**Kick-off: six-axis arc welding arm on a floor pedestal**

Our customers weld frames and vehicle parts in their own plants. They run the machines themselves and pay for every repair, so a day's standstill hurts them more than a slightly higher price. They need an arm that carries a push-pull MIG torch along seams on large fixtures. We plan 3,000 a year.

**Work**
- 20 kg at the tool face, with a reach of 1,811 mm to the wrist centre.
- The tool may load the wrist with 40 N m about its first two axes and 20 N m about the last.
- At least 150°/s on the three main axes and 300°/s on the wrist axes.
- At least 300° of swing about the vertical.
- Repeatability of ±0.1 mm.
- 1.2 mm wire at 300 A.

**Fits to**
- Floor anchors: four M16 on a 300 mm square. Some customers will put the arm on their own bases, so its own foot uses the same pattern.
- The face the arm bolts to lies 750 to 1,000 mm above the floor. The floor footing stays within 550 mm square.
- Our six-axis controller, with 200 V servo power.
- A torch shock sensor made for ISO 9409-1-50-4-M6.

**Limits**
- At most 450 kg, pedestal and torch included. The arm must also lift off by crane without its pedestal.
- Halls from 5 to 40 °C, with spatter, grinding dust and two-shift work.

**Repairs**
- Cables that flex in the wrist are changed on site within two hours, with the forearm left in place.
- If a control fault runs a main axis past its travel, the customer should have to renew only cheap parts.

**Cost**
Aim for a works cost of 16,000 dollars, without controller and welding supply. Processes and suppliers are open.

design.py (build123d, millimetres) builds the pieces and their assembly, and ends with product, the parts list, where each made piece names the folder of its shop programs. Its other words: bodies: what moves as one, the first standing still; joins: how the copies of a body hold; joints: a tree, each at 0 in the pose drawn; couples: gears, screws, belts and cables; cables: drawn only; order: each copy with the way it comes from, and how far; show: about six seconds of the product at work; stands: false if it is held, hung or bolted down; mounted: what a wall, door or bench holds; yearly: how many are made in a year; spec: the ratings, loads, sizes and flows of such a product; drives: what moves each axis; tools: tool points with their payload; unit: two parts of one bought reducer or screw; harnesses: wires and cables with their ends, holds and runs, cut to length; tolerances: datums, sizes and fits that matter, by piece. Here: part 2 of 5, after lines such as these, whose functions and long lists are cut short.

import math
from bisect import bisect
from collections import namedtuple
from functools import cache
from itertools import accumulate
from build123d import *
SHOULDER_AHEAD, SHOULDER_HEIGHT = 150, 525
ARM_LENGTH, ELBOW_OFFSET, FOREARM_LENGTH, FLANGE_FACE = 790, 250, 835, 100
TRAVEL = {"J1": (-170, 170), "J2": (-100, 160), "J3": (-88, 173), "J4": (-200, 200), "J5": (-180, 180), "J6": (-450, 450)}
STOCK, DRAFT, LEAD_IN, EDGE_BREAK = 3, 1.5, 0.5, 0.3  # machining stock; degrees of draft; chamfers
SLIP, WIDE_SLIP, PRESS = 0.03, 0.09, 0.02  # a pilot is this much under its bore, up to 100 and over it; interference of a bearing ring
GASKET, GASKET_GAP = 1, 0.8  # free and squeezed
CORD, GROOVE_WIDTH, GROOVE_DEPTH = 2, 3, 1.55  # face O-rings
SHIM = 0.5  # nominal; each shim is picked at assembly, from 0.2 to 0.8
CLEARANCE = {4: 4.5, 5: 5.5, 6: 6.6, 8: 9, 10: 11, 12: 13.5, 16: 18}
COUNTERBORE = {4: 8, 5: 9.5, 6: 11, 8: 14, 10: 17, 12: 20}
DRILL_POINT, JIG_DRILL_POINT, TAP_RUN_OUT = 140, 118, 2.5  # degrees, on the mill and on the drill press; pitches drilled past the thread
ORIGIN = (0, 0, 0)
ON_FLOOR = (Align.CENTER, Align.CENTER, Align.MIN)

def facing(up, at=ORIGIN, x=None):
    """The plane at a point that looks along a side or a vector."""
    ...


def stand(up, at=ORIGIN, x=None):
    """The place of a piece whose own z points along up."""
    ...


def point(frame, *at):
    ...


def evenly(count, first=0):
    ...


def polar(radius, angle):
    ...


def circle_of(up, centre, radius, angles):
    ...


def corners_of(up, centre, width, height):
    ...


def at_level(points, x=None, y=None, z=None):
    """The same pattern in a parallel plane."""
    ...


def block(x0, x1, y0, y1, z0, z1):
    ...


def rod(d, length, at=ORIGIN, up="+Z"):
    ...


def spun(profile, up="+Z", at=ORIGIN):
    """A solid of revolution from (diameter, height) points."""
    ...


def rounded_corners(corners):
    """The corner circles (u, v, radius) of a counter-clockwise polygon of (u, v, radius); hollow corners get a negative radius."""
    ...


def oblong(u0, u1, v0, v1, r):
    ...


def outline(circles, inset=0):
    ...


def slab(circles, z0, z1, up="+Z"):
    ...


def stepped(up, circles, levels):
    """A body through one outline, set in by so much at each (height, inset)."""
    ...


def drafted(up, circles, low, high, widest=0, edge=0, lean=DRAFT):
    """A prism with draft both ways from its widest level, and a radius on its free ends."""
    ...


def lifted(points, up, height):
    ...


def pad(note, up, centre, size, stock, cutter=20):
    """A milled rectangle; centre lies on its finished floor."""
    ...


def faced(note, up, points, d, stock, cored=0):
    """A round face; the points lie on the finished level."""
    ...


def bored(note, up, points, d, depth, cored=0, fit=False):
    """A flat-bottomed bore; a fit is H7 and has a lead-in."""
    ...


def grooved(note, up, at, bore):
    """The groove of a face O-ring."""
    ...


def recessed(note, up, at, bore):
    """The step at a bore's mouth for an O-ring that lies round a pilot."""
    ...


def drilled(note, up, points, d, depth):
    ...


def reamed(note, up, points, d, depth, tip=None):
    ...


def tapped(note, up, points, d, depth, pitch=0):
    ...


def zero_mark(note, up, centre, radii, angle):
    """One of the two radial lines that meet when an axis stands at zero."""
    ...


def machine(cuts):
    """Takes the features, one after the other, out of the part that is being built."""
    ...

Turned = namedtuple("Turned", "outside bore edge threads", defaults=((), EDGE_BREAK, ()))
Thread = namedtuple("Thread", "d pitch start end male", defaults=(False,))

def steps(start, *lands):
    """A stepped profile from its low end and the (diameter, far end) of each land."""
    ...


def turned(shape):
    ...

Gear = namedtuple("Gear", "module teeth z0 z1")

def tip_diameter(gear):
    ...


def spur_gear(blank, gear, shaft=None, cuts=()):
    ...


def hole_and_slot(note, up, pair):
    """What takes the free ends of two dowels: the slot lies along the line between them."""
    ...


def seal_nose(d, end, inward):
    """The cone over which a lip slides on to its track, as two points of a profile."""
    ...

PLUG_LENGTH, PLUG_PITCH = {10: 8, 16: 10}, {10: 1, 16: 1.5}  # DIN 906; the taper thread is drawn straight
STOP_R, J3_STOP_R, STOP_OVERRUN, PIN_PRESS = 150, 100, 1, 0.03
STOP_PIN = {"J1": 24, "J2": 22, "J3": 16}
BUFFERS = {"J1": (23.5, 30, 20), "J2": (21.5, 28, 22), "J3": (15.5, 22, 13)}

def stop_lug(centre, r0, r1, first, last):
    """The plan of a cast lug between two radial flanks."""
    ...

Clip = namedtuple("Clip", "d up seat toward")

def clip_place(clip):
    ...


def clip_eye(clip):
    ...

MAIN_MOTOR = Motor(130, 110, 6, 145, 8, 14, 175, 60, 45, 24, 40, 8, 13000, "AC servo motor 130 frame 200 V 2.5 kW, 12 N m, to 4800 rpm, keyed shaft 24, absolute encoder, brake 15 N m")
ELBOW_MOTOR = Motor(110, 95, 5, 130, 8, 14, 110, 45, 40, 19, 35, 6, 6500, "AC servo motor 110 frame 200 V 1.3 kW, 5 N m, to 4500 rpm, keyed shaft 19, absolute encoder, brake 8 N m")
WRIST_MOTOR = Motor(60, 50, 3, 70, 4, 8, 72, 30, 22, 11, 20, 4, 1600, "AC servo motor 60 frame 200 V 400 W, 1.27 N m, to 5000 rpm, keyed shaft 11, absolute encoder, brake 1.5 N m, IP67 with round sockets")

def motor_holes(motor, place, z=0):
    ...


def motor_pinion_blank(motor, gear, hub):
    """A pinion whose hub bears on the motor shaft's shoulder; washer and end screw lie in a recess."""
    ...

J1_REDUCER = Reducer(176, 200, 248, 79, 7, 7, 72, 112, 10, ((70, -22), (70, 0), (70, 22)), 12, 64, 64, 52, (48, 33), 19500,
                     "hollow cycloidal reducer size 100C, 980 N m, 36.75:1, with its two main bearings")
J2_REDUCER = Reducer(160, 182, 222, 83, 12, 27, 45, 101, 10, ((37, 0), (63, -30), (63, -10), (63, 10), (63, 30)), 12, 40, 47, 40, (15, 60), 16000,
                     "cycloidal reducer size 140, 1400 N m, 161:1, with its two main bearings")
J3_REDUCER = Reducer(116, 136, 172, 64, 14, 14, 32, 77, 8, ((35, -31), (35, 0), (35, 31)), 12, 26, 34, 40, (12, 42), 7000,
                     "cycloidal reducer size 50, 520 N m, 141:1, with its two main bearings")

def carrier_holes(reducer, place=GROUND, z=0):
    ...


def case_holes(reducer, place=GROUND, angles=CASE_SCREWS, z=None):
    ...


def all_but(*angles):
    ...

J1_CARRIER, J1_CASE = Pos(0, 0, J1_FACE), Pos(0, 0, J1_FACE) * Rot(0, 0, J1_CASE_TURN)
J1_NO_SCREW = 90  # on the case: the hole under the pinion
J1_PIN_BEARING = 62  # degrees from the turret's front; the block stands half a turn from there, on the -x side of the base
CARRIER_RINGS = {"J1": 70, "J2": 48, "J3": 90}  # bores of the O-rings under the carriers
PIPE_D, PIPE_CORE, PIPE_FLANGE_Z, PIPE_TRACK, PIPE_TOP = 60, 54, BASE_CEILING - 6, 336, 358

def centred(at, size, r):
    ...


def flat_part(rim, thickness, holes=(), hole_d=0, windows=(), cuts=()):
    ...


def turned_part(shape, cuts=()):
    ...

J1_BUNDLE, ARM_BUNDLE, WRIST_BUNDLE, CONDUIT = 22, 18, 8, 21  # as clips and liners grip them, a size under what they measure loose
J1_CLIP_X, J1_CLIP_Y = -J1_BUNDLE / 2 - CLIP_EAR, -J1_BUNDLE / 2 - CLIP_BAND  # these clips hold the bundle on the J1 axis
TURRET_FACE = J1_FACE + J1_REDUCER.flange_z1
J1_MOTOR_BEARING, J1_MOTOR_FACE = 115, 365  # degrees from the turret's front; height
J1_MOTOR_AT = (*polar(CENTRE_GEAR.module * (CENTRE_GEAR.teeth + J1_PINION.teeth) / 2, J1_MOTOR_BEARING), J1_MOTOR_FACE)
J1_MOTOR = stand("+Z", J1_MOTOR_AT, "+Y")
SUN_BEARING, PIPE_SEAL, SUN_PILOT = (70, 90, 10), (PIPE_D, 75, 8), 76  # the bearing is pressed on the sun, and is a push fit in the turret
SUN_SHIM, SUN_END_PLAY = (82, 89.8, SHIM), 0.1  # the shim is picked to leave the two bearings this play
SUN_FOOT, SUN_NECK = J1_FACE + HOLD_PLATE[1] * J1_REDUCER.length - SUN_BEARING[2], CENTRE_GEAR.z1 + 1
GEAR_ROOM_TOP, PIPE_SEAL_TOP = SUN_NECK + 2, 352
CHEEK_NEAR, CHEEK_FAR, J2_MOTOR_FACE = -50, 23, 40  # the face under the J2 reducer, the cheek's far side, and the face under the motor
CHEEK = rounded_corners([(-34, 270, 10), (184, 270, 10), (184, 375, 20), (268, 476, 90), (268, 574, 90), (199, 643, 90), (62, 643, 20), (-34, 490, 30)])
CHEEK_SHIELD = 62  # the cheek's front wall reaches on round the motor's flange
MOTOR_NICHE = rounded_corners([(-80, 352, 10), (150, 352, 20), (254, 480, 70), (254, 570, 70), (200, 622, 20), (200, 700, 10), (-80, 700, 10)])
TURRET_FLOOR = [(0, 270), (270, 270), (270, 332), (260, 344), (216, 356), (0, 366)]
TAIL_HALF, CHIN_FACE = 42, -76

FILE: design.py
WELL_WALL = -34  # the cable well behind the cheek
J2_FACE = CHEEK_NEAR - J2_REDUCER.flange_z1
J2_CASE, J2_CARRIER = stand("+Y", (SHOULDER_AHEAD, J2_FACE, SHOULDER_HEIGHT), "+Z"), stand("+Y", (0, J2_FACE, 0))
J2_MOTOR = stand("+Y", (SHOULDER_AHEAD, J2_MOTOR_FACE, SHOULDER_HEIGHT), "-Z")
J2_INPUT_REACH = 63
SHOULDER = (SHOULDER_AHEAD, SHOULDER_HEIGHT)
J1_PIN_AT, J1_PIN_BOSS, J1_PIN_TIP = (*polar(STOP_R, J1_PIN_BEARING), 396), 316, 235
PIN_BOSS_LOW, PIN_BOSS_HIGH, PIN_BOSS_END = J1_PIN_BOSS - 3.5, J1_PIN_AT[2] + 5.5, 169  # the pin's boss runs into the motor's pad
PIN_BOSS = rounded_corners([(4, PIN_BOSS_LOW, 10), (111, PIN_BOSS_LOW, 10), (111, PIN_BOSS_HIGH, 10), (30, PIN_BOSS_HIGH, 10), (30, 362, 4), (4, 362, 10)])
J1_STOP_PIN = Turned(steps(J1_PIN_TIP, (STOP_PIN["J1"] - 0.1, J1_PIN_BOSS - 1)) + steps(J1_PIN_BOSS, (STOP_PIN["J1"] + PIN_PRESS, J1_PIN_AT[2]), (28, J1_PIN_AT[2] + 4)), edge=0.8)
# The J2 pin stands so many degrees off the arm's middle line, and meets a lug on the cheek at each end of the travel
J2_PIN_ANGLE, J2_LUG_TOP = -3, -77
J2_STOP_LEAD = STOP_OVERRUN + math.degrees(math.asin(BUFFERS["J2"][1] / 2 / STOP_R))
J2_LUGS = [stop_lug(SHOULDER, 133, 166, *sorted(90 - end + J2_PIN_ANGLE + side * (J2_STOP_LEAD + span) for span in (0, 18))) for end, side in zip(TRAVEL["J2"], (1, -1))]
J2_ZERO_ANGLE, J2_ZERO_FACE = 40, (SHOULDER_AHEAD, CHEEK_NEAR - 1.5, SHOULDER_HEIGHT)
LIFTING_HOLES = [(-128, -24, 356), (J1_PIN_AT[0], 96, J1_PIN_AT[2])]  # for two more eye bolts, so that the arm hangs level
EYE_BOLT_AT = (88, -14, 653)
TURRET_PLUG_WAY = (*polar(1, -62), 0)
TURRET_PLUG = (*polar(133, -62), 312)
PAD_PLUG = (J1_MOTOR_AT[0], J1_MOTOR_AT[1] + 68, 322)
CHEEK_PLUG = (SHOULDER_AHEAD + 78, CHEEK_FAR, SHOULDER_HEIGHT)
GUARD, GUARD_T = stand("-Y", (0, CHEEK_NEAR - STOCK, 0)), 6
GUARD_OUTLINE = rounded_corners([(-99, 465, 4), (-36, 465, 4), (-36, 436, 4), (-13, 436, 4), (-17, 540, 4), (-76, 540, 6)])
GUARD_SCREWS = [(-24, z, GUARD_T) for z in (446, 476)]
# The mast holds the harness high over the cable pipe, so that J1 twists a long stretch of it
MAST = stand("-Y", (0, CHEEK_FAR + GUARD_T, 0))
MAST_OUTLINE = rounded_corners([(42, 532, 4), (78, 532, 4), (78, 629, 10), (40, 666, 10), (8, 666, 4), (8, 634, 4), (42, 600, 10)])
MAST_SCREWS = [(52, z, 0) for z in (542, 574)]
WELL_CLIP = Clip(J1_BUNDLE, "-Y", (-J1_CLIP_X, -J1_CLIP_Y, 654), "-X")
WELL_SPACER = (6.4, 12, CHEEK_FAR + J1_CLIP_Y)
GUARD_CLIP = Clip(ARM_BUNDLE, "+Y", (-62, CHEEK_NEAR - STOCK, 478), "-X")
CHEEK_CLIP = Clip(CONDUIT, "+Y", (46, CHEEK_FAR + GUARD_T, 636), "+X")
GUARD_CUTS = [tapped("clip screw", "-Z", [point(GUARD.inverse(), GUARD_CLIP.seat)], 6, GUARD_T + 2)]
MAST_CUTS = [tapped("clip screws", "-Z", at_level([point(MAST.inverse(), clip.seat) for clip in (WELL_CLIP, CHEEK_CLIP)], z=0), 6, GUARD_T + 2)]
TURRET_CUTS = [
    pad("underside", "-Z", (16, 18, TURRET_FACE), (390, 340), 7, 63),
    bored("J1 case pilot", "-Z", [(0, 0, TURRET_FACE)], J1_REDUCER.body, 8, 186, fit=True),
    faced("gear room ceiling", "-Z", [(0, 0, GEAR_ROOM_TOP)], 188, 2),
    bored("sun bearing", "-Z", [(0, 0, GEAR_ROOM_TOP)], SUN_BEARING[1], SUN_NECK + SUN_BEARING[2] + SUN_END_PLAY + SHIM - GEAR_ROOM_TOP, fit=True),
    bored("inner ring relief", "-Z", [(0, 0, GEAR_ROOM_TOP + 8)], 82, 2),
    bored("pipe seal", "-Z", [(0, 0, PIPE_SEAL_TOP - PIPE_SEAL[2])], PIPE_SEAL[1], PIPE_SEAL[2], fit=True),
    bored("pipe hole", "-Z", [(0, 0, PIPE_SEAL_TOP)], PIPE_D + 2, 9),
    tapped("J1 case screws", "-Z", case_holes(J1_REDUCER, J1_CASE, all_but(J1_NO_SCREW)), 10, 20),
    pad("J1 motor face", "+Z", (J1_MOTOR_AT[0] - 4, J1_MOTOR_AT[1] + 4, J1_MOTOR_FACE), (146, 150), 7),
    bored("J1 motor pilot", "+Z", [J1_MOTOR_AT], MAIN_MOTOR.pilot, 8, fit=True),
    bored("pinion room", "+Z", at_level([J1_MOTOR_AT], z=J1_MOTOR_FACE - 8), 58, 49),
    tapped("J1 motor screws", "+Z", motor_holes(MAIN_MOTOR, J1_MOTOR), 8, 19),
    faced("seats of the stop pin and the lifting eyes", "+Z", [J1_PIN_AT, *LIFTING_HOLES], 32, 5),
    reamed("J1 stop pin", "+Z", [J1_PIN_AT], STOP_PIN["J1"], J1_PIN_AT[2] - J1_PIN_BOSS + 4),
    tapped("lifting holes", "+Z", LIFTING_HOLES, 12, 22),
    faced("J2 case face", "-Y", [point(J2_CASE, 0, 0, J2_REDUCER.flange_z1)], J2_REDUCER.flange + 2, STOCK, 170),
    bored("J2 case pilot", "-Y", [point(J2_CASE, 0, 0, J2_REDUCER.flange_z1)], J2_REDUCER.body, 40, 170, fit=True),
    tapped("J2 case screws", "-Y", case_holes(J2_REDUCER, J2_CASE), 10, 21),
    tapped("guard screws", "-Y", [point(GUARD, p) for p in at_level(GUARD_SCREWS, z=0)], 6, 12),
    tapped("hole for a sleeve clip", "-Y", [(18, -135, 312)], 8, 12),
    faced("land of the J2 zero mark", "-Y", circle_of("-Y", J2_ZERO_FACE, 127, [90 + J2_ZERO_ANGLE]), 16, 1.5),
    zero_mark("J2 zero mark", "-Y", J2_ZERO_FACE, (121, 133), 90 + J2_ZERO_ANGLE),
    pad("J2 motor face", "+Y", point(J2_MOTOR, ORIGIN), (142, 142), STOCK),
    bored("J2 motor pilot", "+Y", [point(J2_MOTOR, ORIGIN)], MAIN_MOTOR.pilot, 8, 100, fit=True),
    tapped("J2 motor screws", "+Y", motor_holes(MAIN_MOTOR, J2_MOTOR), 8, 18),
    tapped("mast screws", "+Y", [point(MAST, p) for p in at_level(MAST_SCREWS, z=GUARD_T)], 6, 12),
    tapped("J2 grease inlet and J1 grease outlet", "+Y", [CHEEK_PLUG, PAD_PLUG], 10, 10, PLUG_PITCH[10]),
    drilled("J2 grease way", "+Y", [CHEEK_PLUG], 6, 30),
    drilled("J1 outlet way", "+Y", [PAD_PLUG], 6, 41),
    faced("J1 grease inlet seat", TURRET_PLUG_WAY, [TURRET_PLUG], 15, 3),
    tapped("J1 grease inlet", TURRET_PLUG_WAY, [TURRET_PLUG], 10, 10, PLUG_PITCH[10]),
    drilled("J1 grease way", TURRET_PLUG_WAY, [TURRET_PLUG], 6, 40),
    faced("eye bolt seat", "+Z", [EYE_BOLT_AT], 64, 4),
    tapped("eye bolt", "+Z", [EYE_BOLT_AT], 12, 24),
]


@cache
def turret_skin():
    x = J1_MOTOR_AT[0]
    with BuildPart() as skin:
        add(drafted("-Y", CHEEK, -CHEEK_SHIELD, STOCK - CHEEK_NEAR, edge=4))
        add(drafted("-Y", MOTOR_NICHE, -CHEEK_SHIELD - 2, -CHEEK_FAR, -CHEEK_SHIELD - 2, edge=4), mode=Mode.SUBTRACT)
        add(spun(TURRET_FLOOR))
        add(drafted("-Y", oblong(20, 180, 265, 378, 14), 0, -CHIN_FACE, edge=8))  # chin under the arm's hub
        add(drafted("-Y", oblong(x - 72, x + 72, 270, J1_MOTOR_FACE + 6.5, 9), -PAD_PLUG[1], 0, edge=3))  # J1 motor pad
        add(drafted("-Y", centred(SHOULDER, (137, 137), 14), -J2_MOTOR_FACE - STOCK, 0))  # J2 motor boss
        add(drafted("-Y", PIN_BOSS, -PIN_BOSS_END, 0, edge=3))
        add([drafted("-Y", lug, -CHEEK_NEAR, -J2_LUG_TOP, -CHEEK_NEAR) for lug in J2_LUGS])
        add(drafted("-Y", oblong(-161, -90, 270, 360, 22), -TAIL_HALF, TAIL_HALF, edge=10))  # tail
        add(drafted("-Y", oblong(-193, -140, 314, 338, 5), -16, 16, edge=3))  # dog for the optional J1 limit switch
        add(drafted("-Y", oblong(EYE_BOLT_AT[0] - 20, EYE_BOLT_AT[0] + 20, 625, EYE_BOLT_AT[2] + STOCK, 4), -5, 33))  # eye bolt boss
        add(drafted("-Y", oblong(-300, 400, TURRET_FACE - 5.8, 700, 20), -200, 200), mode=Mode.INTERSECT)  # drafted stock under the floor
        add(spun([(0, -50), (104, -50), (100, 0), (101, 6), (172, 6), (177, 56), (0, 56)], "-Y", (SHOULDER_AHEAD, 0, SHOULDER_HEIGHT)), mode=Mode.SUBTRACT)  # J2 grease room
    return skin.part


def turret_cores():
    gear_room = spun([(0, 240), (190, 262), (190, GEAR_ROOM_TOP - 2), (0, GEAR_ROOM_TOP - 2)])
    cable_well = drafted("-Y", oblong(-46, 33, 358, 625, 6), -28, -WELL_WALL)
    cheek_pocket = drafted("-Y", oblong(46, 160, 366, 408, 12), -60, 28, edge=5)
    chin_pocket = drafted("-Y", oblong(132, 169, 250, 341, 9), -46, 60, edge=5)
    return [gear_room, cable_well, cheek_pocket, chin_pocket]


def make_turret():
    with BuildPart() as turret:
        add(turret_skin())
        add(turret_cores(), mode=Mode.SUBTRACT)
        machine(TURRET_CUTS)
    return turret.part


def make_j1_stop_pin():
    return turned(J1_STOP_PIN)


def make_cable_mast():
    return flat_part(MAST_OUTLINE, GUARD_T, MAST_SCREWS, CLEARANCE[6], cuts=MAST_CUTS)


def make_cable_guard():
    return flat_part(GUARD_OUTLINE, GUARD_T, GUARD_SCREWS, CLEARANCE[6], cuts=GUARD_CUTS)


# ---------------------------------------------------------------- lower arm
ARM_BELLY, ARM_INNER, ARM_PARTING, ARM_OUTER, ARM_WALL = -81, -100, -112, -184, 6
HUB_R, BEAM_HALF = 128, 77
ARM_PLAN = [(0, 0, HUB_R), (262, -BEAM_HALF - 200, -200), (660, -BEAM_HALF - 200, -200), (ARM_LENGTH, 0, 90), (660, BEAM_HALF + 200, -200), (262, BEAM_HALF + 200, -200)]
ARM_FACETS = [(-ARM_INNER, 9), (-ARM_PARTING, 0), (140, 1.5), (1.5 - ARM_OUTER, 41.5)]  # distance from the middle plane, inset
POCKET_PLAN = [(0, 0, 92), (62, -58, 32), (80, -48, 18), (80, 48, 18), (62, 58, 32)]
POCKET_FLOOR, SKIRT_EDGE = -113, -56
# The middle plug is the J2 grease outlet; the other two close the threads by which the arm is pressed off its pilot.
ARM_PLUGS = [(0, POCKET_FLOOR - 11, 0), *circle_of("-Y", (0, POCKET_FLOOR - 11, 0), 63, [120]), *circle_of("-Y", (0, POCKET_FLOOR - 1, 0), 63, [240])]
J3_PLUG = (ARM_LENGTH + 48, ARM_OUTER - 2, 0)
J3_FACE = ARM_INNER + J3_REDUCER.flange_z1
J3_CASE, J3_CARRIER = stand("-Y", (ARM_LENGTH, J3_FACE, 0)), stand("-Y", (0, J3_FACE, 0))
# Each stop pin stands on the floor of a cast slot that gives it room to bend, by 39 degrees at J2 and by 34 at J3
J3_PIN_ANGLE, J3_PIN_TIP, J2_PIN_SLOT, J3_PIN_SLOT = 197, -84, (32, 94), (26, 74)
J2_PIN_AT = circle_of("-Y", (0, -120, 0), STOP_R, [J2_PIN_ANGLE])[0]
J3_PIN_AT = circle_of("-Y", (ARM_LENGTH, -138, 0), J3_STOP_R, [J3_PIN_ANGLE])[0]
J2_PIN_SEAT, J2_PIN_FREE = 48, SKIRT_EDGE - J2_PIN_AT[1]
J3_PIN_SEAT, J3_PIN_FREE = 36, J3_PIN_TIP - J3_PIN_AT[1]
J3_STOP_PIN = Turned(steps(-J3_PIN_SEAT, (STOP_PIN["J3"] + PIN_PRESS, 8)) + steps(10, (STOP_PIN["J3"] - 0.1, J3_PIN_FREE)), edge=1)
J2_STOP_PIN = Turned(steps(-J2_PIN_SEAT, (STOP_PIN["J2"] + PIN_PRESS, J2_PIN_FREE)), edge=1)
J2_PIN_BOSS = oblong(100, STOP_R + 29, -42, 26, 18)
ARM_HOLLOW, CORE_HOLES = (122, 657), (250, 410, 570)  # the holes are in the inner face
DUCT_HEIGHT, DUCT_MIDDLE, DUCT_SCREW_GAUGE = 30, 413, 36
COVER_LENGTH, COVER_WIDTH, COVER_T = 526, 60, 1.5
CLAMP_LENGTH, CLAMP_WIDTH, CLAMP_T = 60, 66, 2
DUCT = stand("-Y", (DUCT_MIDDLE, ARM_OUTER, 0))
CLAMPS = [DUCT * Rot(0, 0, a) * Pos(COVER_LENGTH / 2 + 1 + CLAMP_LENGTH / 2, 0, 0) for a in (180, 0)]
COVER_HOLES = corners_of("+Z", (0, 0, DUCT_HEIGHT + COVER_T), 312, DUCT_SCREW_GAUGE)
CLAMP_HOLES = circle_of("+Z", (-23, 0, DUCT_HEIGHT + CLAMP_T), DUCT_SCREW_GAUGE / 2, evenly(2, 90))
CLAMP_SLOTS = [centred((x, 0), (6, 42), 2) for x in (-12, 12)]
LINER_LENGTH, LINER_START = 20, -2
LINER_OUTLINE = oblong(CLAMP_T - CLAMP_WIDTH / 2, CLAMP_WIDTH / 2 - CLAMP_T, 0, DUCT_HEIGHT, CLAMP_T)
DUCT_SCREWS = [point(DUCT, p) for p in COVER_HOLES] + [point(clamp, p) for clamp in CLAMPS for p in CLAMP_HOLES]
HUB_HOLES = [(ARM_LENGTH + x, ARM_OUTER + 7, z) for x, z in ((77, -20), (46, -63))]
# Beside each dress pack hole a pin hole starts on a spot face in the slanted flank, over a boss inside the beam
PACK_PITCH, PACK_PIN_SEATS, PACK_PIN_FLOOR = (390, 96), (-170, -164), -157  # the flank stands higher toward the shoulder
PACK_PINS = [(x, y, z) for (x, _, z), y in zip(corners_of("-Y", (407, 0, 0), *PACK_PITCH), 2 * PACK_PIN_SEATS)]
ARM_CUTS = [
    faced("face under the J2 reducer", "+Y", [(0, J2_FACE + 3, 0)], J2_REDUCER.body + 2, STOCK),
    bored("J2 carrier pilot", "+Y", [(0, J2_FACE + 3, 0)], J2_REDUCER.carrier, 3, fit=True),
    drilled("J2 carrier screws", "+Y", carrier_holes(J2_REDUCER, J2_CARRIER), CLEARANCE[12], 20),
    grooved("carrier O-ring", "+Y", (0, J2_FACE, 0), CARRIER_RINGS["J2"]),
    pad("J2 stop pin seat", "+Y", J2_PIN_AT, (25, 30), 2, 16),
    reamed("J2 stop pin", "+Y", [J2_PIN_AT], STOP_PIN["J2"], J2_PIN_SEAT, JIG_DRILL_POINT),
    drilled("drift hole", "+Y", lifted([J2_PIN_AT], "-Y", J2_PIN_SEAT), 10, 17),
    faced("land of the J2 zero mark", "+Y", circle_of("+Y", (0, SKIRT_EDGE - 1, 0), 120, [-J2_ZERO_ANGLE]), 20, 1),
    zero_mark("J2 zero mark", "+Y", (0, SKIRT_EDGE - 1, 0), (114, 126), -J2_ZERO_ANGLE),
    faced("J3 case face", "+Y", [(ARM_LENGTH, ARM_INNER, 0)], 190, STOCK, 120),
    bored("J3 case pilot", "+Y", [(ARM_LENGTH, ARM_INNER, 0)], J3_REDUCER.body, 34, 120, fit=True),
    tapped("J3 case screws", "+Y", case_holes(J3_REDUCER, J3_CASE), 8, 18),
    pad("J3 stop pin seat", "+Y", J3_PIN_AT, (19, 19), 2, 16),
    reamed("J3 stop pin", "+Y", [J3_PIN_AT], STOP_PIN["J3"], J3_PIN_SEAT, JIG_DRILL_POINT),
    drilled("drift hole", "+Y", lifted([J3_PIN_AT], "-Y", J3_PIN_SEAT), 6, 12),
    faced("J2 screw seats", "-Y", carrier_holes(J2_REDUCER, J2_CARRIER, POCKET_FLOOR - J2_FACE), COUNTERBORE[12], 1),
    tapped("J2 grease outlet and press-off threads", "-Y", ARM_PLUGS, 10, 10, PLUG_PITCH[10]),
    drilled("ways to the carrier", "-Y", ARM_PLUGS, 6, 30),
    pad("duct seat", "-Y", point(DUCT, ORIGIN), (672, CLAMP_WIDTH + 2), STOCK),
    tapped("duct screws", "-Y", at_level(DUCT_SCREWS, y=ARM_OUTER), 4, 11),
    tapped("J3 grease inlet", "-Y", [J3_PLUG], 10, 16, PLUG_PITCH[10]),
    faced("seats for sleeve clips", "-Y", HUB_HOLES, 12, 9),
    tapped("holes for sleeve clips", "-Y", HUB_HOLES, 6, 12),
    bored("dress pack holes", "-Y", corners_of("-Y", (428, ARM_OUTER - 2, 0), *PACK_PITCH), 14, 34),
    faced("spot faces for the dress pack pins", "-Y", PACK_PINS, 10, 15),
    drilled("dress pack pin holes", "-Y", PACK_PINS, 7, 14),
]

@cache
def arm_skin():
    with BuildPart() as skin:
        add(stepped("-Y", ARM_PLAN, ARM_FACETS))
        with BuildSketch():  # the hub's rim lies lower than the beam
            Polygon((-140, -200), (110, -200), (110, ARM_OUTER - 3), (45, -174), (-140, -174), align=None)
        extrude(amount=HUB_R, both=True, mode=Mode.SUBTRACT)
        add(stepped("-Y", oblong(90, 664, 1 - BEAM_HALF, BEAM_HALF - 1, 40), [(-ARM_BELLY, 16), (96, 1), (-ARM_PARTING, 0)]))
        add(spun([(0, -SKIRT_EDGE), (246, -SKIRT_EDGE), (251, 3 - SKIRT_EDGE), (2 * HUB_R - 1, -ARM_PARTING), (0, -ARM_PARTING)], "-Y"))  # skirt
        add(spun([(0, -ARM_INNER - STOCK), (174, -ARM_INNER - STOCK), (178, -ARM_PARTING), (0, -ARM_PARTING)], "-Y", (ARM_LENGTH, 0, 0)))  # J3 boss
        add(spun([(0, 103), (178, 103), (186, -ARM_PARTING), (182, 162), (168, 175), (128, 2 - ARM_OUTER), (0, 2 - ARM_OUTER)], "-Y", (ARM_LENGTH + 8, 0, 0)))  # elbow hub
        add(stepped("-Y", POCKET_PLAN, [(1 - POCKET_FLOOR, 14), (5 - POCKET_FLOOR, 10), (190, -1)]), mode=Mode.SUBTRACT)
        for at in ARM_PLUGS[:2]:
            add(spun([(0, -11), (26, -11), (22, 0), (0, 0)], "-Y", at))
        add(spun([(0, 50), (232, 50), (229.5, -J2_FACE - 3 - STOCK), (0, -J2_FACE - 3 - STOCK)], "-Y"), mode=Mode.SUBTRACT)  # room for the J2 reducer
    return skin.part


def pin_slot(at, size, angle):
    """The core of a slot along the pin's path; it leaves stock on the floor."""
    return Pos(at) * Rot(0, -angle, 0) * drafted("+Y", centred((0, 0), size, 8), 2, 70, 36, edge=3)


def arm_cores():
    half = BEAM_HALF - ARM_WALL
    with BuildPart() as beam:
        add(stepped("-Y", oblong(*ARM_HOLLOW, -half, half, 42), [(ARM_WALL - ARM_BELLY, 14.5), (98.5, 2), (113, 0), (138, 1.5), (-ARM_OUTER - 7, 35.5)]))
        add(drafted("-Y", J2_PIN_BOSS, 80, -ARM_OUTER, 80), mode=Mode.SUBTRACT)
        add(slab(oblong(100, STOP_R + 26, J2_PIN_AT[1] - 8, -70, 8), -BEAM_HALF, BEAM_HALF), mode=Mode.SUBTRACT)  # wall round the pin's slot
        add([spun([(0, 0), (18, 0), (21, 24), (0, 24)], "-Y", at) for at in at_level(PACK_PINS, y=PACK_PIN_FLOOR)], mode=Mode.SUBTRACT)
        for x in CORE_HOLES:
            add(spun([(0, 52), (48, 52), (52, 92), (0, 92)], "-Y", (x, 0, 0)))
    grease_room = spun([(0, 65), (124, 65), (128, -ARM_INNER), (124, 162), (108, 172), (0, 172)], "-Y", (ARM_LENGTH, 0, 0))
    return [beam.part, grease_room, pin_slot(J2_PIN_AT, J2_PIN_SLOT, J2_PIN_ANGLE), pin_slot(J3_PIN_AT, J3_PIN_SLOT, J3_PIN_ANGLE)]


def make_lower_arm():
    with BuildPart() as arm:
        add(arm_skin())
        add(arm_cores(), mode=Mode.SUBTRACT)
        machine(ARM_CUTS)
    return arm.part


def make_j2_stop_pin():
    return turned(J2_STOP_PIN)


def make_j3_stop_pin():
    return turned(J3_STOP_PIN)


def channel(length, width, t, holes, slots=()):
    """A U of sheet that stands on its legs over the harness."""
    with BuildPart() as duct:
        with BuildSketch(Plane.YZ):
            RectangleRounded(width, 2 * (DUCT_HEIGHT + t), 2 * t)
            RectangleRounded(width - 2 * t, 2 * DUCT_HEIGHT, t, mode=Mode.SUBTRACT)
            Rectangle(width, DUCT_HEIGHT + t, align=(Align.CENTER, Align.MIN), mode=Mode.INTERSECT)
        extrude(amount=length / 2, both=True)
        with Locations(*holes):
            Hole(CLEARANCE[4] / 2)
        for slot in slots:
            add(slab(slot, DUCT_HEIGHT - 1, DUCT_HEIGHT + t + 1), mode=Mode.SUBTRACT)
    return duct.part


def make_harness_cover():
    return channel(COVER_LENGTH, COVER_WIDTH, COVER_T, COVER_HOLES)


@cache
def make_harness_clamp():
    return channel(CLAMP_LENGTH, CLAMP_WIDTH, CLAMP_T, CLAMP_HOLES, CLAMP_SLOTS)


def liner_room():
    """The bore, and the slit by which the liner opens round the finished harness."""
    return rod(ARM_BUNDLE, LINER_LENGTH, (0, DUCT_HEIGHT / 2, 0)) + block(-1, 1, -1, DUCT_HEIGHT / 2, 0, LINER_LENGTH)


@cache
def make_clamp_liner():
    with BuildPart() as liner:
        extrude(Face(outline(LINER_OUTLINE)), LINER_LENGTH)
        add(liner_room(), mode=Mode.SUBTRACT)
    return liner.part


# ---------------------------------------------------------------- the gear train that J4, J5 and J6 share
# A train's origin lies on the hypoid pinion's axis, in the housing's face; z points to the ring gear and x to the motor.
WRIST_WHEEL, WRIST_PINION_TEETH = Gear(1, 30, -13, -3), 25
SPUR_CENTRES = WRIST_WHEEL.module * (WRIST_WHEEL.teeth + WRIST_PINION_TEETH) / 2
HYPOID_OFFSET, PINION_SHOULDER, PINION_BEARING, WHEEL_BORE = 26, 66, (15, 35, 11), 12
RING_HEIGHT, RING_WEB, PINION_LIFT = 15, 8, 6  # from the ring's seat to its tips and to its screw heads; from the tips to the pinion's axis
Hypoid = namedtuple("Hypoid", "teeth starts inner outer toe heel")  # the ring's diameters; the pinion's ends, from the ring's axis
HYPOIDS = {"J4": Hypoid(60, 1, 88, 116, 36, 52), "J5": Hypoid(68, 1, 88, 116, 36, 52), "J6": Hypoid(60, 2, 66, 90, 21, 37)}
# A lock ring in the housing and a nut on the shaft, both with thread lock, take the pinion's thrust. A shim under the far bearing sets its depth.
# The two angular bearings lie back to back at the pinion's head, where their own ground faces give the preload; the tubes only pass the clamping force on.
# A third bearing, which floats in the outer tube, steadies the wheel's end.
LOCK_THREAD, LOCK_LENGTH, LOCK_KEY, LOCK_TAP_DEPTH = Thread(36, 1.5, 8, 0, True), 15, 24, 10.5  # the crests in the housing are bored with the bearings' seat
LOCK_RING = Turned([(34, 0), (LOCK_THREAD.d, 1), (LOCK_THREAD.d, 7), (33.5, 8.25), (33.5, LOCK_LENGTH)], steps(0, (LOCK_KEY - 1, LOCK_LENGTH)), threads=[LOCK_THREAD])
WHEEL_NUT, WHEEL_NUT_PITCH, PINION_END = (10, 16, 5), 1, WRIST_WHEEL.z0 - 6  # ISO 4035 M10 x 1
GEAR_SHIM, OUTER_TUBE_BORE, INNER_TUBE = (26, 34.9, SHIM), 26, (20, 16)
TAIL_BEARING, TAIL_SEAT = (15, 28, 7), LOCK_LENGTH + 1
WRIST_WHEEL_BLANK = Turned(steps(WRIST_WHEEL.z0, (tip_diameter(WRIST_WHEEL), WRIST_WHEEL.z1), (INNER_TUBE[0], TAIL_SEAT)), steps(WRIST_WHEEL.z0, (WHEEL_BORE, TAIL_SEAT)))
MOTOR_SEAT_T, SPUR_ROOM, NUT_ROOM = 29, 15, (22, 5)  # from the housing's face to the motor's flange, so that the teeth mesh over the end of its shaft
WRIST_PINION = Gear(WRIST_WHEEL.module, WRIST_PINION_TEETH, -MOTOR_SEAT_T - WRIST_WHEEL.z1 - 0.5, -MOTOR_SEAT_T - WRIST_WHEEL.z0 + 0.5)
WRIST_PINION_BLANK = motor_pinion_blank(WRIST_MOTOR, WRIST_PINION, 21)


@cache
def make_wrist_motor_pinion():
    return spur_gear(WRIST_PINION_BLANK, WRIST_PINION, WRIST_MOTOR.shaft)


@cache
def make_wrist_spur_wheel():
    return spur_gear(WRIST_WHEEL_BLANK, WRIST_WHEEL, WHEEL_BORE)


@cache
def make_bearing_lock_ring():
    with BuildPart() as ring:
        add(turned(LOCK_RING))
        with BuildSketch():
            RegularPolygon(LOCK_KEY / 2, 6, major_radius=False)
        extrude(amount=LOCK_LENGTH, mode=Mode.SUBTRACT)
    return ring.part


def pair_levels(span):
    """Where a pinion's two angular bearings start; span is from the housing's face to the ring gear's axis."""
    return [span - PINION_SHOULDER - k * PINION_BEARING[2] for k in (1, 2)]


def bearing_spacer(span):
    """The outer tube, of aluminium so that it grows with the housing."""
    end, seat = pair_levels(span)[1], TAIL_SEAT + TAIL_BEARING[2] + 1
    return Turned(steps(LOCK_LENGTH, (PINION_BEARING[1] - SLIP, end)), steps(LOCK_LENGTH, (TAIL_BEARING[1] + SLIP / 3, seat), (OUTER_TUBE_BORE, end - 2), (29, end)))


def shaft_spacer(span):
    return Turned(*(steps(TAIL_SEAT + TAIL_BEARING[2], (d, pair_levels(span)[1])) for d in INNER_TUBE), 0)


def pinion_bore(train, up, span):
    deep, mouth = span - PINION_SHOULDER, [point(train, ORIGIN)]
    return [drilled("pinion way", up, mouth, 24, deep + 20),
            bored("pinion bearings", up, mouth, PINION_BEARING[1], deep + SHIM, 24, fit=True),
            tapped("lock ring", up, mouth, LOCK_THREAD.d, LOCK_TAP_DEPTH, LOCK_THREAD.pitch)]


@cache
def make_wheel_key():
    """DIN 6885 B 4 x 4 x 8."""
    return block(WHEEL_BORE / 2 - 2.5, WHEEL_BORE / 2 + 1.5, -2, 2, WRIST_WHEEL.z0 + 2, WRIST_WHEEL.z1)


def make_hypoid_pinion(span, hypoid):
    """The pinion shaft of a lapped hypoid set. Its head is drawn as the root cone, without the threads that stand 2.25 high on it and reach into the ring's gaps"""
    shoulder, heel = span - PINION_SHOULDER, span - hypoid.heel
    shank = steps(PINION_END, (WHEEL_NUT[0], WRIST_WHEEL.z0 + 0.5), (WHEEL_BORE - 0.02, TAIL_SEAT + 0.5), (PINION_BEARING[0] + PRESS / 2, shoulder), (19, shoulder + 8))
    with BuildPart() as pinion:
        add(turned(Turned(shank + [(16, shoulder + 10), (15.5, heel - 3.5), (11.5, heel), (10.5, span - hypoid.toe)])))
        add(make_wheel_key(), mode=Mode.SUBTRACT)
    return pinion.part


def face_teeth(hypoid, z):
    """The gaps between the skewed teeth of a hypoid ring gear"""
    d0, d1 = hypoid.inner, hypoid.outer
    return [Rot(0, 0, a) * Pos((d0 + d1) / 4, 0, z) * Rot(0, 0, 30) * block(-(d1 - d0) / 3, (d1 - d0) / 3, -0.9, 0.9, -2.2, 2.2) for a in evenly(hypoid.teeth)]


def make_hypoid_ring(hypoid, hub, screw, screw_r):
    """The ring gear of J4 or J5; it seats on z = 0. The hub's profile runs from the floor inside the teeth, through the bore, to the rim's back."""
    rim = [(hypoid.outer, RING_WEB), (hypoid.outer, RING_HEIGHT), (hypoid.inner, RING_HEIGHT), (hypoid.inner - 4, hub[0][1])]
    with BuildPart() as ring:
        add(spun(hub + rim))
        add(face_teeth(hypoid, RING_HEIGHT), mode=Mode.SUBTRACT)
        with Locations((0, 0, RING_HEIGHT)), PolarLocations(screw_r, len(RING_SCREWS), RING_SCREWS[0]):
            CounterBoreHole(CLEARANCE[screw] / 2, COUNTERBORE[screw] / 2, RING_HEIGHT - RING_WEB)
    return ring.part


RING_SCREWS = evenly(8, 22.5)

# ---------------------------------------------------------------- elbow
ELBOW_FACE, J3_BOLT_SEAT = J3_FACE - 10, J3_FACE + 20
TOWER_BACK, TOWER_FRONT, TOWER_HALF, TOWER_TOP, SHELF_FACE, SHELF_FRONT = 62, 195, 85, 336, 105, 214
ELBOW_PLATE = [(0, 0, 87), (89, 42, 14), (84, 112, 14), (78, 166, 12), (30, 156, -30), (-50, 112, 14), (-100, 68, 14), (-92, 30, 14)]
J3_MOTOR = stand("+Y", ORIGIN, "-Z")
J3_INPUT_REACH, J3_ZERO_ANGLE = J3_REDUCER.length - J3_FACE, 225
# The ring spreads the carrier screws' load over the aluminium
PRESSURE_RING_T = 5
PRESSURE_RING = Turned(steps(0, (88, PRESSURE_RING_T)), steps(0, (40, PRESSURE_RING_T)))
PRESSURE_RING_CUTS = [drilled("screw holes", "+Z", carrier_holes(J3_REDUCER, z=PRESSURE_RING_T), 13, PRESSURE_RING_T + 1)]
# The J3 pin meets a lug on the plate at each end of the travel
J3_STOP_LEAD, J3_LUG_TOP = STOP_OVERRUN + math.degrees(math.asin(BUFFERS["J3"][1] / 2 / J3_STOP_R)), ARM_INNER + 3
J3_LUGS = [stop_lug(ORIGIN, 93, 108, *sorted(J3_PIN_ANGLE + 90 - end + side * (J3_STOP_LEAD + span) for span in (0, 24))) for end, side in zip(TRAVEL["J3"], (1, -1))]
FEEDER_BOSSES = [(x, ELBOW_FACE - 7, 112) for x in (-44, 28)]
# The J4 spindle
J4_FRONT_BEARING, J4_REAR_BEARING, J4_FRONT_SEAL, J4_REAR_SEAL = (85, 120, 18), (55, 80, 13), (85, 105, 10), (52, 85, 8)
PASSAGE, SPINDLE_BORE, J4_RING_SEAT, J4_RING_BORE, SPINDLE_SCREW_R, SPINDLE_END = 50, 45, 156, 60, 36, 216
J4_RING_HUB = [(J4_RING_BORE, 12.5), (J4_RING_BORE, 0), (86, 0), (97, RING_WEB)]
# The two bearings stand back to back. Their outer rings are shrunk in against inboard shoulders, and stay tight when the aluminium runs 30 K warm;
# what it then grows in length, the seats give back in width. Seats over 100 are circled and gauged, not bored
J4_FRONT_SEAT, J4_REAR_SEAT = J4_FRONT_BEARING[1] - 0.09, J4_REAR_BEARING[1] - 0.07
# The shim under the ring gear sets the mesh. The nut clamps the rear inner ring, a push fit, against the shim that sets the preload.
# Both are changed from behind, with no bearing to pull; the front shim only lets the retainer nip its ring.
J4_FRONT_SHIM, J4_REAR_SHIM, J4_RING_SHIM, RETAINER_PILOT = (110, 119.8, SHIM), (55.1, 62, SHIM), (J4_RING_BORE + 0.2, 84, SHIM), 6
J4_REAR_SHOULDER, J4_FRONT_SHOULDER = TOWER_BACK + 29, TOWER_FRONT - RETAINER_PILOT - SHIM - J4_FRONT_BEARING[2]
SPINDLE_NUT, SPINDLE_NUT_PITCH, SPINDLE_NUT_FACE = (55, 75, 11), 2, J4_REAR_SHOULDER - J4_REAR_BEARING[2]  # DIN 981 KM 11
RETAINER_D, RETAINER_SCREW_R, REAR_SCREW_R, REAR_RETAINER_FACE, FRONT_RETAINER_FACE = 146, 66.5, 67.5, TOWER_BACK - 8, TOWER_FRONT + 12
J4_TRAIN = Pos(J4_RING_SEAT - RING_HEIGHT - PINION_LIFT, -HYPOID_OFFSET, SHELF_FACE)
J4_MOTOR = J4_TRAIN * stand("-Z", (SPUR_CENTRES, 0, -MOTOR_SEAT_T))
J4_SPAN = ELBOW_OFFSET - SHELF_FACE
J4_MOUNT_BOX = (-23, 72, -37.5, 37.5)
J4_MOUNT_SCREWS = corners_of("+Z", (24.5, 0, -MOTOR_SEAT_T), 83, 62)
J4_MOUNT_DOWELS = [(12, y, 0) for y in (-31, 31)]
BOTTOM_PLUG, SUMP_WAY = (-11, 0, -MOTOR_SEAT_T), (33, 13, 0)  # the sump runs off into the spur gears' room, the lowest place of all
J4_COVER_RIM, J4_COVER_BODY = oblong(104, SHELF_FRONT, -81, 52, 6), oblong(106, SHELF_FRONT - 1, -68, 39, 9)
J4_COVER_DEPTH, J4_COVER_WALL, J4_COVER_FLANGE, J4_COVER_FILLET = 190, 2.5, 3, 1.5
J4_NOTCH_DEPTH = 62  # the cable notch is in the far side
J4_NOTCH = rounded_corners([(124, -J4_NOTCH_DEPTH, 7), (144, -J4_NOTCH_DEPTH, 7), (148.5, 5, 1), (119.5, 5, 1)])
J4_COVER_SCREWS = [(x, y, -J4_COVER_FLANGE) for x, y in ((125, -74), (195, -74), (112, 45), (195, 45))]  # the third stands beside the notch
SHELF_CLIPS = [Clip(ARM_BUNDLE, "+X", (SHELF_FRONT, y, 123), "-Z") for y in (-58, 22)]
BELLY_CLIP = Clip(ARM_BUNDLE, "-Z", (180, 62, SHELF_FACE), "+Y")
# The wrist harness plugs into the arm harness on the tower's far side
CONNECTOR_D, CONNECTOR_HALF, CONNECTOR_SPACER = 26, 52, (*WELL_SPACER[:2], 9)
TOWER_CLIP = Clip(WRIST_BUNDLE, "+Y", (76, TOWER_HALF, 270), "+Z")
CONNECTOR_CLIP = Clip(CONNECTOR_D, "+Y", (104, TOWER_HALF + CONNECTOR_SPACER[2], 190), "+X")
CONNECTOR = Pos(point(clip_place(CONNECTOR_CLIP), clip_eye(CONNECTOR_CLIP))) * Pos(0, 0, 10)
HOSE_BRACKET_SCREWS = [(x, 0, TOWER_TOP) for x in (104, 150)]
ELBOW_PLUGS, HEEL_PLUG, POCKET_PLUG = [(82, -TOWER_HALF, 275), (135, TOWER_HALF, 262)], (-90, -24, 0), (126, -63, 148)
ELBOW_CUTS = [
    faced("reducer side", "-Y", [(0, ELBOW_FACE, 0)], J3_REDUCER.flange + 8, STOCK, 28),
    bored("J3 carrier pilot", "-Y", [(0, ELBOW_FACE, 0)], J3_REDUCER.carrier, J3_FACE - ELBOW_FACE, 28, fit=True),
    bored("input gear way", "-Y", [(0, J3_FACE, 0)], 38, 24, 28),
    drilled("J3 carrier screws", "-Y", carrier_holes(J3_REDUCER, J3_CARRIER), CLEARANCE[12], 24),
    grooved("carrier O-ring", "-Y", (0, J3_FACE, 0), CARRIER_RINGS["J3"]),
    zero_mark("J3 zero mark", "-Y", (0, ELBOW_FACE, 0), (76, 87), J3_ZERO_ANGLE),
    tapped("feeder bracket holes", "-Y", FEEDER_BOSSES, 6, 12),
    tapped("J4 oil outlet", "-Y", ELBOW_PLUGS[:1], 10, 10, PLUG_PITCH[10]),
    drilled("J4 oil way", "-Y", ELBOW_PLUGS[:1], 6, 33),
    tapped("feeder stay holes", "-Y", [(94, -TOWER_HALF, z) for z in (131, 157)], 6, 12),
    faced("J4 drain seat", "-Y", [POCKET_PLUG], 22, 1),
    tapped("J4 drain", "-Y", [POCKET_PLUG], 16, 13, PLUG_PITCH[16]),
    drilled("J4 drain way", "-Y", [POCKET_PLUG], 14, 18),
    pad("J3 motor face", "+Y", ORIGIN, (116, 116), STOCK),
    bored("J3 motor pilot", "+Y", [ORIGIN], ELBOW_MOTOR.pilot, 8, 88, fit=True),
    faced("J3 screw seats", "+Y", [(0, J3_BOLT_SEAT, 0)], 90, STOCK, 28),
    tapped("J3 motor screws", "+Y", motor_holes(ELBOW_MOTOR, J3_MOTOR), 8, 19),
    tapped("tower clip screws", "+Y", at_level([TOWER_CLIP.seat, CONNECTOR_CLIP.seat], y=TOWER_HALF), 6, 12),
    tapped("J4 oil inlet", "+Y", ELBOW_PLUGS[1:], 10, 12, PLUG_PITCH[10]),
    faced("front face", "+X", [(TOWER_FRONT, 0, ELBOW_OFFSET)], 180, 5, 102),
    recessed("front O-ring", "+X", (TOWER_FRONT, 0, ELBOW_OFFSET), J4_FRONT_BEARING[1]),
    bored("front bearing", "+X", [(TOWER_FRONT - GROOVE_DEPTH, 0, ELBOW_OFFSET)], J4_FRONT_SEAT, TOWER_FRONT - GROOVE_DEPTH - J4_FRONT_SHOULDER, 102, fit=True),
    bored("front bearing shoulder", "+X", [(J4_FRONT_SHOULDER, 0, ELBOW_OFFSET)], 112, 15, 102),
    tapped("front retainer screws", "+X", circle_of("+X", (TOWER_FRONT, 0, ELBOW_OFFSET), RETAINER_SCREW_R, RING_SCREWS), 4, 11),
    pad("clip face", "+X", (SHELF_FRONT, -14, 120), (150, 48), 4, 10),
    tapped("shelf clip screws", "+X", [clip.seat for clip in SHELF_CLIPS], 6, 12),
    faced("rear face", "-X", [(TOWER_BACK, 0, ELBOW_OFFSET)], RETAINER_D + 2, 5, 110),
    recessed("rear O-ring", "-X", (TOWER_BACK, 0, ELBOW_OFFSET), J4_FRONT_BEARING[1]),
    bored("rear retainer pilot", "-X", [(TOWER_BACK + GROOVE_DEPTH, 0, ELBOW_OFFSET)], J4_FRONT_BEARING[1], 42 - GROOVE_DEPTH, 110, fit=True),  # it runs out in the gear room, for the ring gear to pass
    tapped("rear retainer screws", "-X", circle_of("+X", (TOWER_BACK, 0, ELBOW_OFFSET), REAR_SCREW_R, RING_SCREWS), 5, 13),
    faced("J3 grease outlet seat", "-X", [HEEL_PLUG], 15, 8),
    tapped("J3 grease outlet", "-X", [HEEL_PLUG], 10, 10, PLUG_PITCH[10]),
    drilled("J3 outlet way", "-X", [HEEL_PLUG], 6, 47),
    pad("shelf face", "-Z", (168, 0, SHELF_FACE), (130, 260), 5, 63),
    *pinion_bore(J4_TRAIN, "-Z", J4_SPAN),
    drilled("way from the sump", "-Z", [point(J4_TRAIN, SUMP_WAY)], 10, 23),
    tapped("J4 mount screws", "-Z", [point(J4_TRAIN, p) for p in at_level(J4_MOUNT_SCREWS, z=0)], 5, 13),
    reamed("J4 mount dowels", "-Z", [point(J4_TRAIN, p) for p in J4_MOUNT_DOWELS], 5, 8),
    tapped("J4 cover screws", "-Z", at_level(J4_COVER_SCREWS, z=SHELF_FACE), 4, 10),
    tapped("belly clip screw", "-Z", [BELLY_CLIP.seat], 6, 12),
    pad("hose bracket face", "+Z", (128, 0, TOWER_TOP), (170, 110), 5, 63),
    tapped("hose bracket screws", "+Z", HOSE_BRACKET_SCREWS, 6, 11),
]


def tower_section(x, half):
    """The tower across x: upright sides under half an octagon, with a ridge of stock on top."""
    top, flat = ELBOW_OFFSET + half + 3, 0.43 * half
    side = [(half, 90), (half, ELBOW_OFFSET + flat + 3), (flat, top)]
    return Wire.make_polygon([(x, y, z) for y, z in [*side, (0, top + 1), *((-y, z) for y, z in side[::-1])]])


@cache
def elbow_skin():
    with BuildPart() as skin:
        add(Solid.make_loft([tower_section(50, TOWER_HALF), tower_section(166, TOWER_HALF), tower_section(204, 72)], ruled=True))
        add(drafted("-Y", oblong(TOWER_BACK - 4.5, TOWER_FRONT + 4.5, SHELF_FACE - 4, 400, 6), -90, 90), mode=Mode.INTERSECT)
        for side in (1, -1):  # the hollows on either side of the rib
            add(Solid.make_loft([facing("-Y").offset(side * y) * outline(oblong(x, 230, z0, z1, 5)) for y, x, z0, z1 in ((46, 159, 137, 172), (88, 157, 135, 215))], ruled=True), mode=Mode.SUBTRACT)
        add(drafted("-Y", ELBOW_PLATE, -STOCK, STOCK - ELBOW_FACE))
        add([drafted("-Y", lug, -ELBOW_FACE, -J3_LUG_TOP, -ELBOW_FACE) for lug in J3_LUGS])
        add(drafted("-Y", oblong(98, SHELF_FRONT + 3.5, SHELF_FACE - 4.5, 139, 5), -53, 82))  # shelf
        add(drafted("-Y", oblong(105, 142, 132, 213, 5), 64, 88, 88, edge=3), mode=Mode.SUBTRACT)
        add(drafted("-Y", oblong(105, 148, 124, 178, 10), -88, -46, -88, edge=5), mode=Mode.SUBTRACT)  # pocket in the far side
        for at in FEEDER_BOSSES:
            add(spun([(0, -5), (18, -5), (15, 0), (0, 0)], "-Y", at))
    return skin.part


def elbow_cores():
    with BuildPart() as gear_room:
        add(spun([(0, 10), (114, 24), (114, 120), (106, 124), (106, 232), (0, 246)], "+X", (0, 0, ELBOW_OFFSET)))
        add(spun([(0, 92), (112, 92), (126, 104), (126, 154), (104, 160), (0, 160)], "+X", (0, 0, ELBOW_OFFSET)))
        add(slab(oblong(96, 158, 228, 284, 10), -77, 77, "-Y"))
        add(slab(rounded_corners([(106, 124, 8), (188, 124, 8), (188, 174, 8), (154, 174, 5), (154, 200, 5), (106, 200, 5)]), -36, 2, "-Y"))  # oil sump
        add(slab(oblong(107, 140, 138, 166, 6), 0, 47, "-Y"))  # passage behind the pinion's spacer, to the drain plug
        add(slab(oblong(160, 188, 124, 160, 8), 0, 24, "-Y"))  # bay over the way to the spur gears
    bolt_room = spun([(0, -35), (88, -35), (91, 0), (91, -J3_BOLT_SEAT - STOCK), (32, -J3_BOLT_SEAT - STOCK), (29, 105), (0, 105)], "-Y")
    plate_pocket = drafted("-Y", rounded_corners([(-38, 62, 8), (36, 62, 8), (28, 86, 8), (-38, 86, 8)]), -30, 72)
    heel_pocket = drafted("-Y", rounded_corners([(-90, 20, 7), (-63, 20, 7), (-63, 76, 7), (-102, 76, 7)]), -30, 72)
    toe_pocket = drafted("-Y", oblong(62, 82, 20, 64, 8), -30, 56)
    return [gear_room.part, bolt_room, plate_pocket, heel_pocket, toe_pocket]  # the pockets open to the far side


def make_elbow_housing():
    with BuildPart() as elbow:
        add(elbow_skin())
        add(elbow_cores(), mode=Mode.SUBTRACT)
        machine(ELBOW_CUTS)
    return elbow.part


def make_j3_pressure_ring():
    return turned_part(PRESSURE_RING, PRESSURE_RING_CUTS)


# Turned pieces on the J4 axis have their z along it, measured from J3.
ALONG_X = stand("+X")
SPINDLE_START, SPINDLE_COLLAR, REAR_JOURNAL = REAR_RETAINER_FACE + 1, J4_FRONT_SHOULDER + J4_FRONT_BEARING[2], J4_REAR_BEARING[0] - SLIP / 3
SPINDLE_THREAD = Thread(SPINDLE_NUT[0], SPINDLE_NUT_PITCH, SPINDLE_NUT_FACE - SPINDLE_NUT[2] - 2, SPINDLE_NUT_FACE + 2, True)
J4_SPINDLE = Turned([*seal_nose(J4_REAR_SEAL[0], SPINDLE_START, 1), (J4_REAR_SEAL[0], SPINDLE_THREAD.start),
                     *steps(SPINDLE_THREAD.start + 1.5, (SPINDLE_THREAD.d, SPINDLE_THREAD.end)),
                     *steps(SPINDLE_THREAD.end + 0.5, (REAR_JOURNAL, J4_REAR_SHOULDER + SHIM), (J4_RING_BORE - SLIP, J4_RING_SEAT + SHIM), (J4_RING_SHIM[1], J4_FRONT_SHOULDER - 3)),
                     *steps(J4_FRONT_SHOULDER - 1, (J4_FRONT_BEARING[0] + PRESS, SPINDLE_COLLAR), (94, SPINDLE_COLLAR + 4.5)),
                     (J4_FRONT_SEAL[0] - SLIP, SPINDLE_COLLAR + 4.5), *seal_nose(J4_FRONT_SEAL[0] - SLIP, SPINDLE_END, -1)],
                    steps(SPINDLE_START, (SPINDLE_BORE, SPINDLE_END)), LEAD_IN, [SPINDLE_THREAD])
J4_RING_SHIM_HOLES = circle_of("+Z", ORIGIN, SPINDLE_SCREW_R, RING_SCREWS)
# A flared bush keeps the wrist harness off the spindle's mouth; it is of cotton phenolic, which stays tight in steel from cold to warm
CABLE_BUSH = Turned(steps(-6, (51, 0), (SPINDLE_BORE + 0.08, 22)), [(47, -6), (43, -5), (40.5, -3), (39, 1), (39, 18), (42, 22)], LEAD_IN)
SPINDLE_CUTS = [drilled("through screws", "+Z", circle_of("+Z", (0, 0, SPINDLE_END), SPINDLE_SCREW_R, RING_SCREWS), CLEARANCE[6], SPINDLE_END - J4_RING_SEAT + 1)]
FRONT_RETAINER = Turned(steps(TOWER_FRONT - RETAINER_PILOT, (J4_FRONT_SEAT - WIDE_SLIP, TOWER_FRONT), (RETAINER_D, FRONT_RETAINER_FACE)),
                        steps(TOWER_FRONT - RETAINER_PILOT, (J4_FRONT_SEAL[1], FRONT_RETAINER_FACE - 3), (J4_FRONT_SEAL[0] + 3, FRONT_RETAINER_FACE)), LEAD_IN)
FRONT_RETAINER_SCREWS = circle_of("+Z", (0, 0, FRONT_RETAINER_FACE - 4.5), RETAINER_SCREW_R, RING_SCREWS)
FRONT_RETAINER_CUTS = [faced("counterbores", "+Z", FRONT_RETAINER_SCREWS, COUNTERBORE[4], 4.5), drilled("screw holes", "+Z", FRONT_RETAINER_SCREWS, CLEARANCE[4], 8),
                       zero_mark("J4 zero mark", "+Z", (0, 0, FRONT_RETAINER_FACE), (60, RETAINER_D / 2), 90)]
REAR_RETAINER = Turned(steps(REAR_RETAINER_FACE, (RETAINER_D, TOWER_BACK), (J4_FRONT_BEARING[1] - SLIP, TOWER_BACK + 14), (102, J4_REAR_SHOULDER + 6)),
                       steps(REAR_RETAINER_FACE, (J4_REAR_SEAL[1], SPINDLE_START + J4_REAR_SEAL[2]), (82, SPINDLE_NUT_FACE - 1), (J4_REAR_SEAT, J4_REAR_SHOULDER), (74, J4_REAR_SHOULDER + 6)), LEAD_IN)
REAR_RETAINER_SCREWS = circle_of("+Z", (0, 0, REAR_RETAINER_FACE), REAR_SCREW_R, RING_SCREWS)
# The rear bearing stays in the retainer, which two screws jack off once the nut is undone.
REAR_RETAINER_CUTS = [drilled("screw holes", "-Z", REAR_RETAINER_SCREWS, CLEARANCE[5], 9),
                      tapped("jack threads", "-Z", circle_of("-Z", (0, 0, REAR_RETAINER_FACE), REAR_SCREW_R, evenly(2)), 5, 10)]


def make_j4_spindle():
    return turned_part(J4_SPINDLE, SPINDLE_CUTS)


def make_spindle_nut():
    """A slotted lock nut; it bears with z = 0."""
    bore, outside, width = SPINDLE_NUT
    with BuildPart() as nut:
        add(turned(Turned([(67, 0), (outside, 2.3), (outside, width)], steps(0, (bore, width)))))
        with PolarLocations(outside / 2, 4):
            Box(6, 7, width, align=ON_FLOOR, mode=Mode.SUBTRACT)
    return nut.part


def make_j4_ring_shim():
    return bolted_shim(J4_RING_SHIM, J4_RING_SHIM_HOLES, 6)


def make_j4_cable_bush():
    return turned(CABLE_BUSH)


def make_elbow_socket():
    """The arm harness's half of the connector; the two halves meet at z = 0. Their inserts are left out"""
    return turned(Turned([(20, -CONNECTOR_HALF), *steps(12 - CONNECTOR_HALF, (CONNECTOR_D, 0), (CONNECTOR_D - 1, 12))], steps(-CONNECTOR_HALF, (15, 12))))


def make_elbow_plug():
    return turned(Turned([*steps(0, (32, 18), (CONNECTOR_D, CONNECTOR_HALF - 12)), (16, CONNECTOR_HALF)], steps(0, (CONNECTOR_D - 1, 12), (11, CONNECTOR_HALF))))


def make_j4_front_retainer():
    return turned_part(FRONT_RETAINER, FRONT_RETAINER_CUTS)


def make_j4_rear_retainer():
    return turned_part(REAR_RETAINER, REAR_RETAINER_CUTS)


def make_j4_bearing_spacer():
    return turned(bearing_spacer(J4_SPAN))


def make_j4_shaft_spacer():
    return turned(shaft_spacer(J4_SPAN))


def motor_seat(place, up):
    return [bored("motor pilot", up, [point(place, ORIGIN)], WRIST_MOTOR.pilot, 4, fit=True),
            bored("pinion way", up, [point(place, 0, 0, -4)], 30, MOTOR_SEAT_T - SPUR_ROOM - 3),
            tapped("motor screws", up, motor_holes(WRIST_MOTOR, place), 4, 9.5)]

J4_MOUNT_CUTS = [
    *motor_seat(J4_TRAIN.inverse() * J4_MOTOR, "-Z"),
    drilled("mount screws", "-Z", J4_MOUNT_SCREWS, CLEARANCE[5], MOTOR_SEAT_T + 0.5),
    tapped("bottom drain", "-Z", [BOTTOM_PLUG], 10, MOTOR_SEAT_T - SPUR_ROOM + 2, PLUG_PITCH[10]),
    pad("gear room", "+Z", (12.5, 0, -SPUR_ROOM), (62, 48), SPUR_ROOM),
    bored("room for the wheel nut", "+Z", [(0, 0, -SPUR_ROOM)], *NUT_ROOM),
    *hole_and_slot("dowel", "+Z", J4_MOUNT_DOWELS),
]


def make_j4_motor_mount():
    with BuildPart() as mount:
        add(block(*J4_MOUNT_BOX, -MOTOR_SEAT_T, 0))
        machine(J4_MOUNT_CUTS)
    return mount.part


def j4_cover_skin():
    with BuildPart() as skin:
        add(drafted("+Z", J4_COVER_BODY, -J4_COVER_DEPTH, 0, edge=3.5))
        add(slab([(u, v, r + J4_COVER_FILLET) for u, v, r in J4_COVER_RIM], -J4_COVER_FLANGE, 0))
        fillet(skin.faces().filter_by(Plane.XY).sort_by(Axis.Z)[-2].inner_wires()[0].edges(), J4_COVER_FILLET)
        add(stepped("+Z", J4_COVER_RIM, [(-J4_COVER_DEPTH - 1, 5), (0, 0)]), mode=Mode.INTERSECT)  # the fillet runs out where the flange is narrow
    return skin.part


def j4_cover_room():
    """The hollow, the screw holes, and the wedge of the mould's core that stands out through the cable notch."""
    with BuildPart() as room:
        with BuildSketch(Plane.YZ):
            Polygon((25, -J4_NOTCH_DEPTH - 1), (44, -J4_NOTCH_DEPTH - 1), (56, 0), (25, 0), align=None)
        extrude(amount=SHELF_FRONT)
        add(slab(J4_NOTCH, -60, -20, "-Y"), mode=Mode.INTERSECT)
        add(drafted("+Z", [(u, v, r - J4_COVER_WALL) for u, v, r in J4_COVER_BODY], J4_COVER_WALL - J4_COVER_DEPTH, 0, edge=1))
        add([rod(CLEARANCE[4], J4_COVER_FLANGE, p) for p in J4_COVER_SCREWS])
    return room.part


def make_j4_motor_cover():
    with BuildPart() as cover:
        add(j4_cover_skin())
        add(j4_cover_room(), mode=Mode.SUBTRACT)
    return cover.part


# ---------------------------------------------------------------- forearm
NECK_FACE, NECK_SHELL, FOREARM_END = SPINDLE_END - 8, 9, 572
WRIST_FACE = FOREARM_END + 58
MOTOR_FACE = WRIST_FACE - MOTOR_SEAT_T
OVAL = (-120, -4, 79, 2.6)  # the forearm's section: near side, far side, half height, fullness
FOREARM_ROWS = [(196, -64, 64, 64, 2), (245, -68, 60, 65, 2.1), (325, -111, 22, 78, 2.5), (370, *OVAL), (590, *OVAL)]
NECK_FACET = [(200, 60), (225, 61.5), (245, 64), (265, 70.5), (285, 82.5), (305, 96), (329, 111)]  # x, and how far from J4 the two flats on the neck's near side lie
BAY_START, BAY_RIM, BAY_FLOOR, BAY_HALF = 330, -66, -29, 64  # the motor bay under the cover
COVER_FACE, COVER_WALL = BAY_RIM - GASKET_GAP, 4
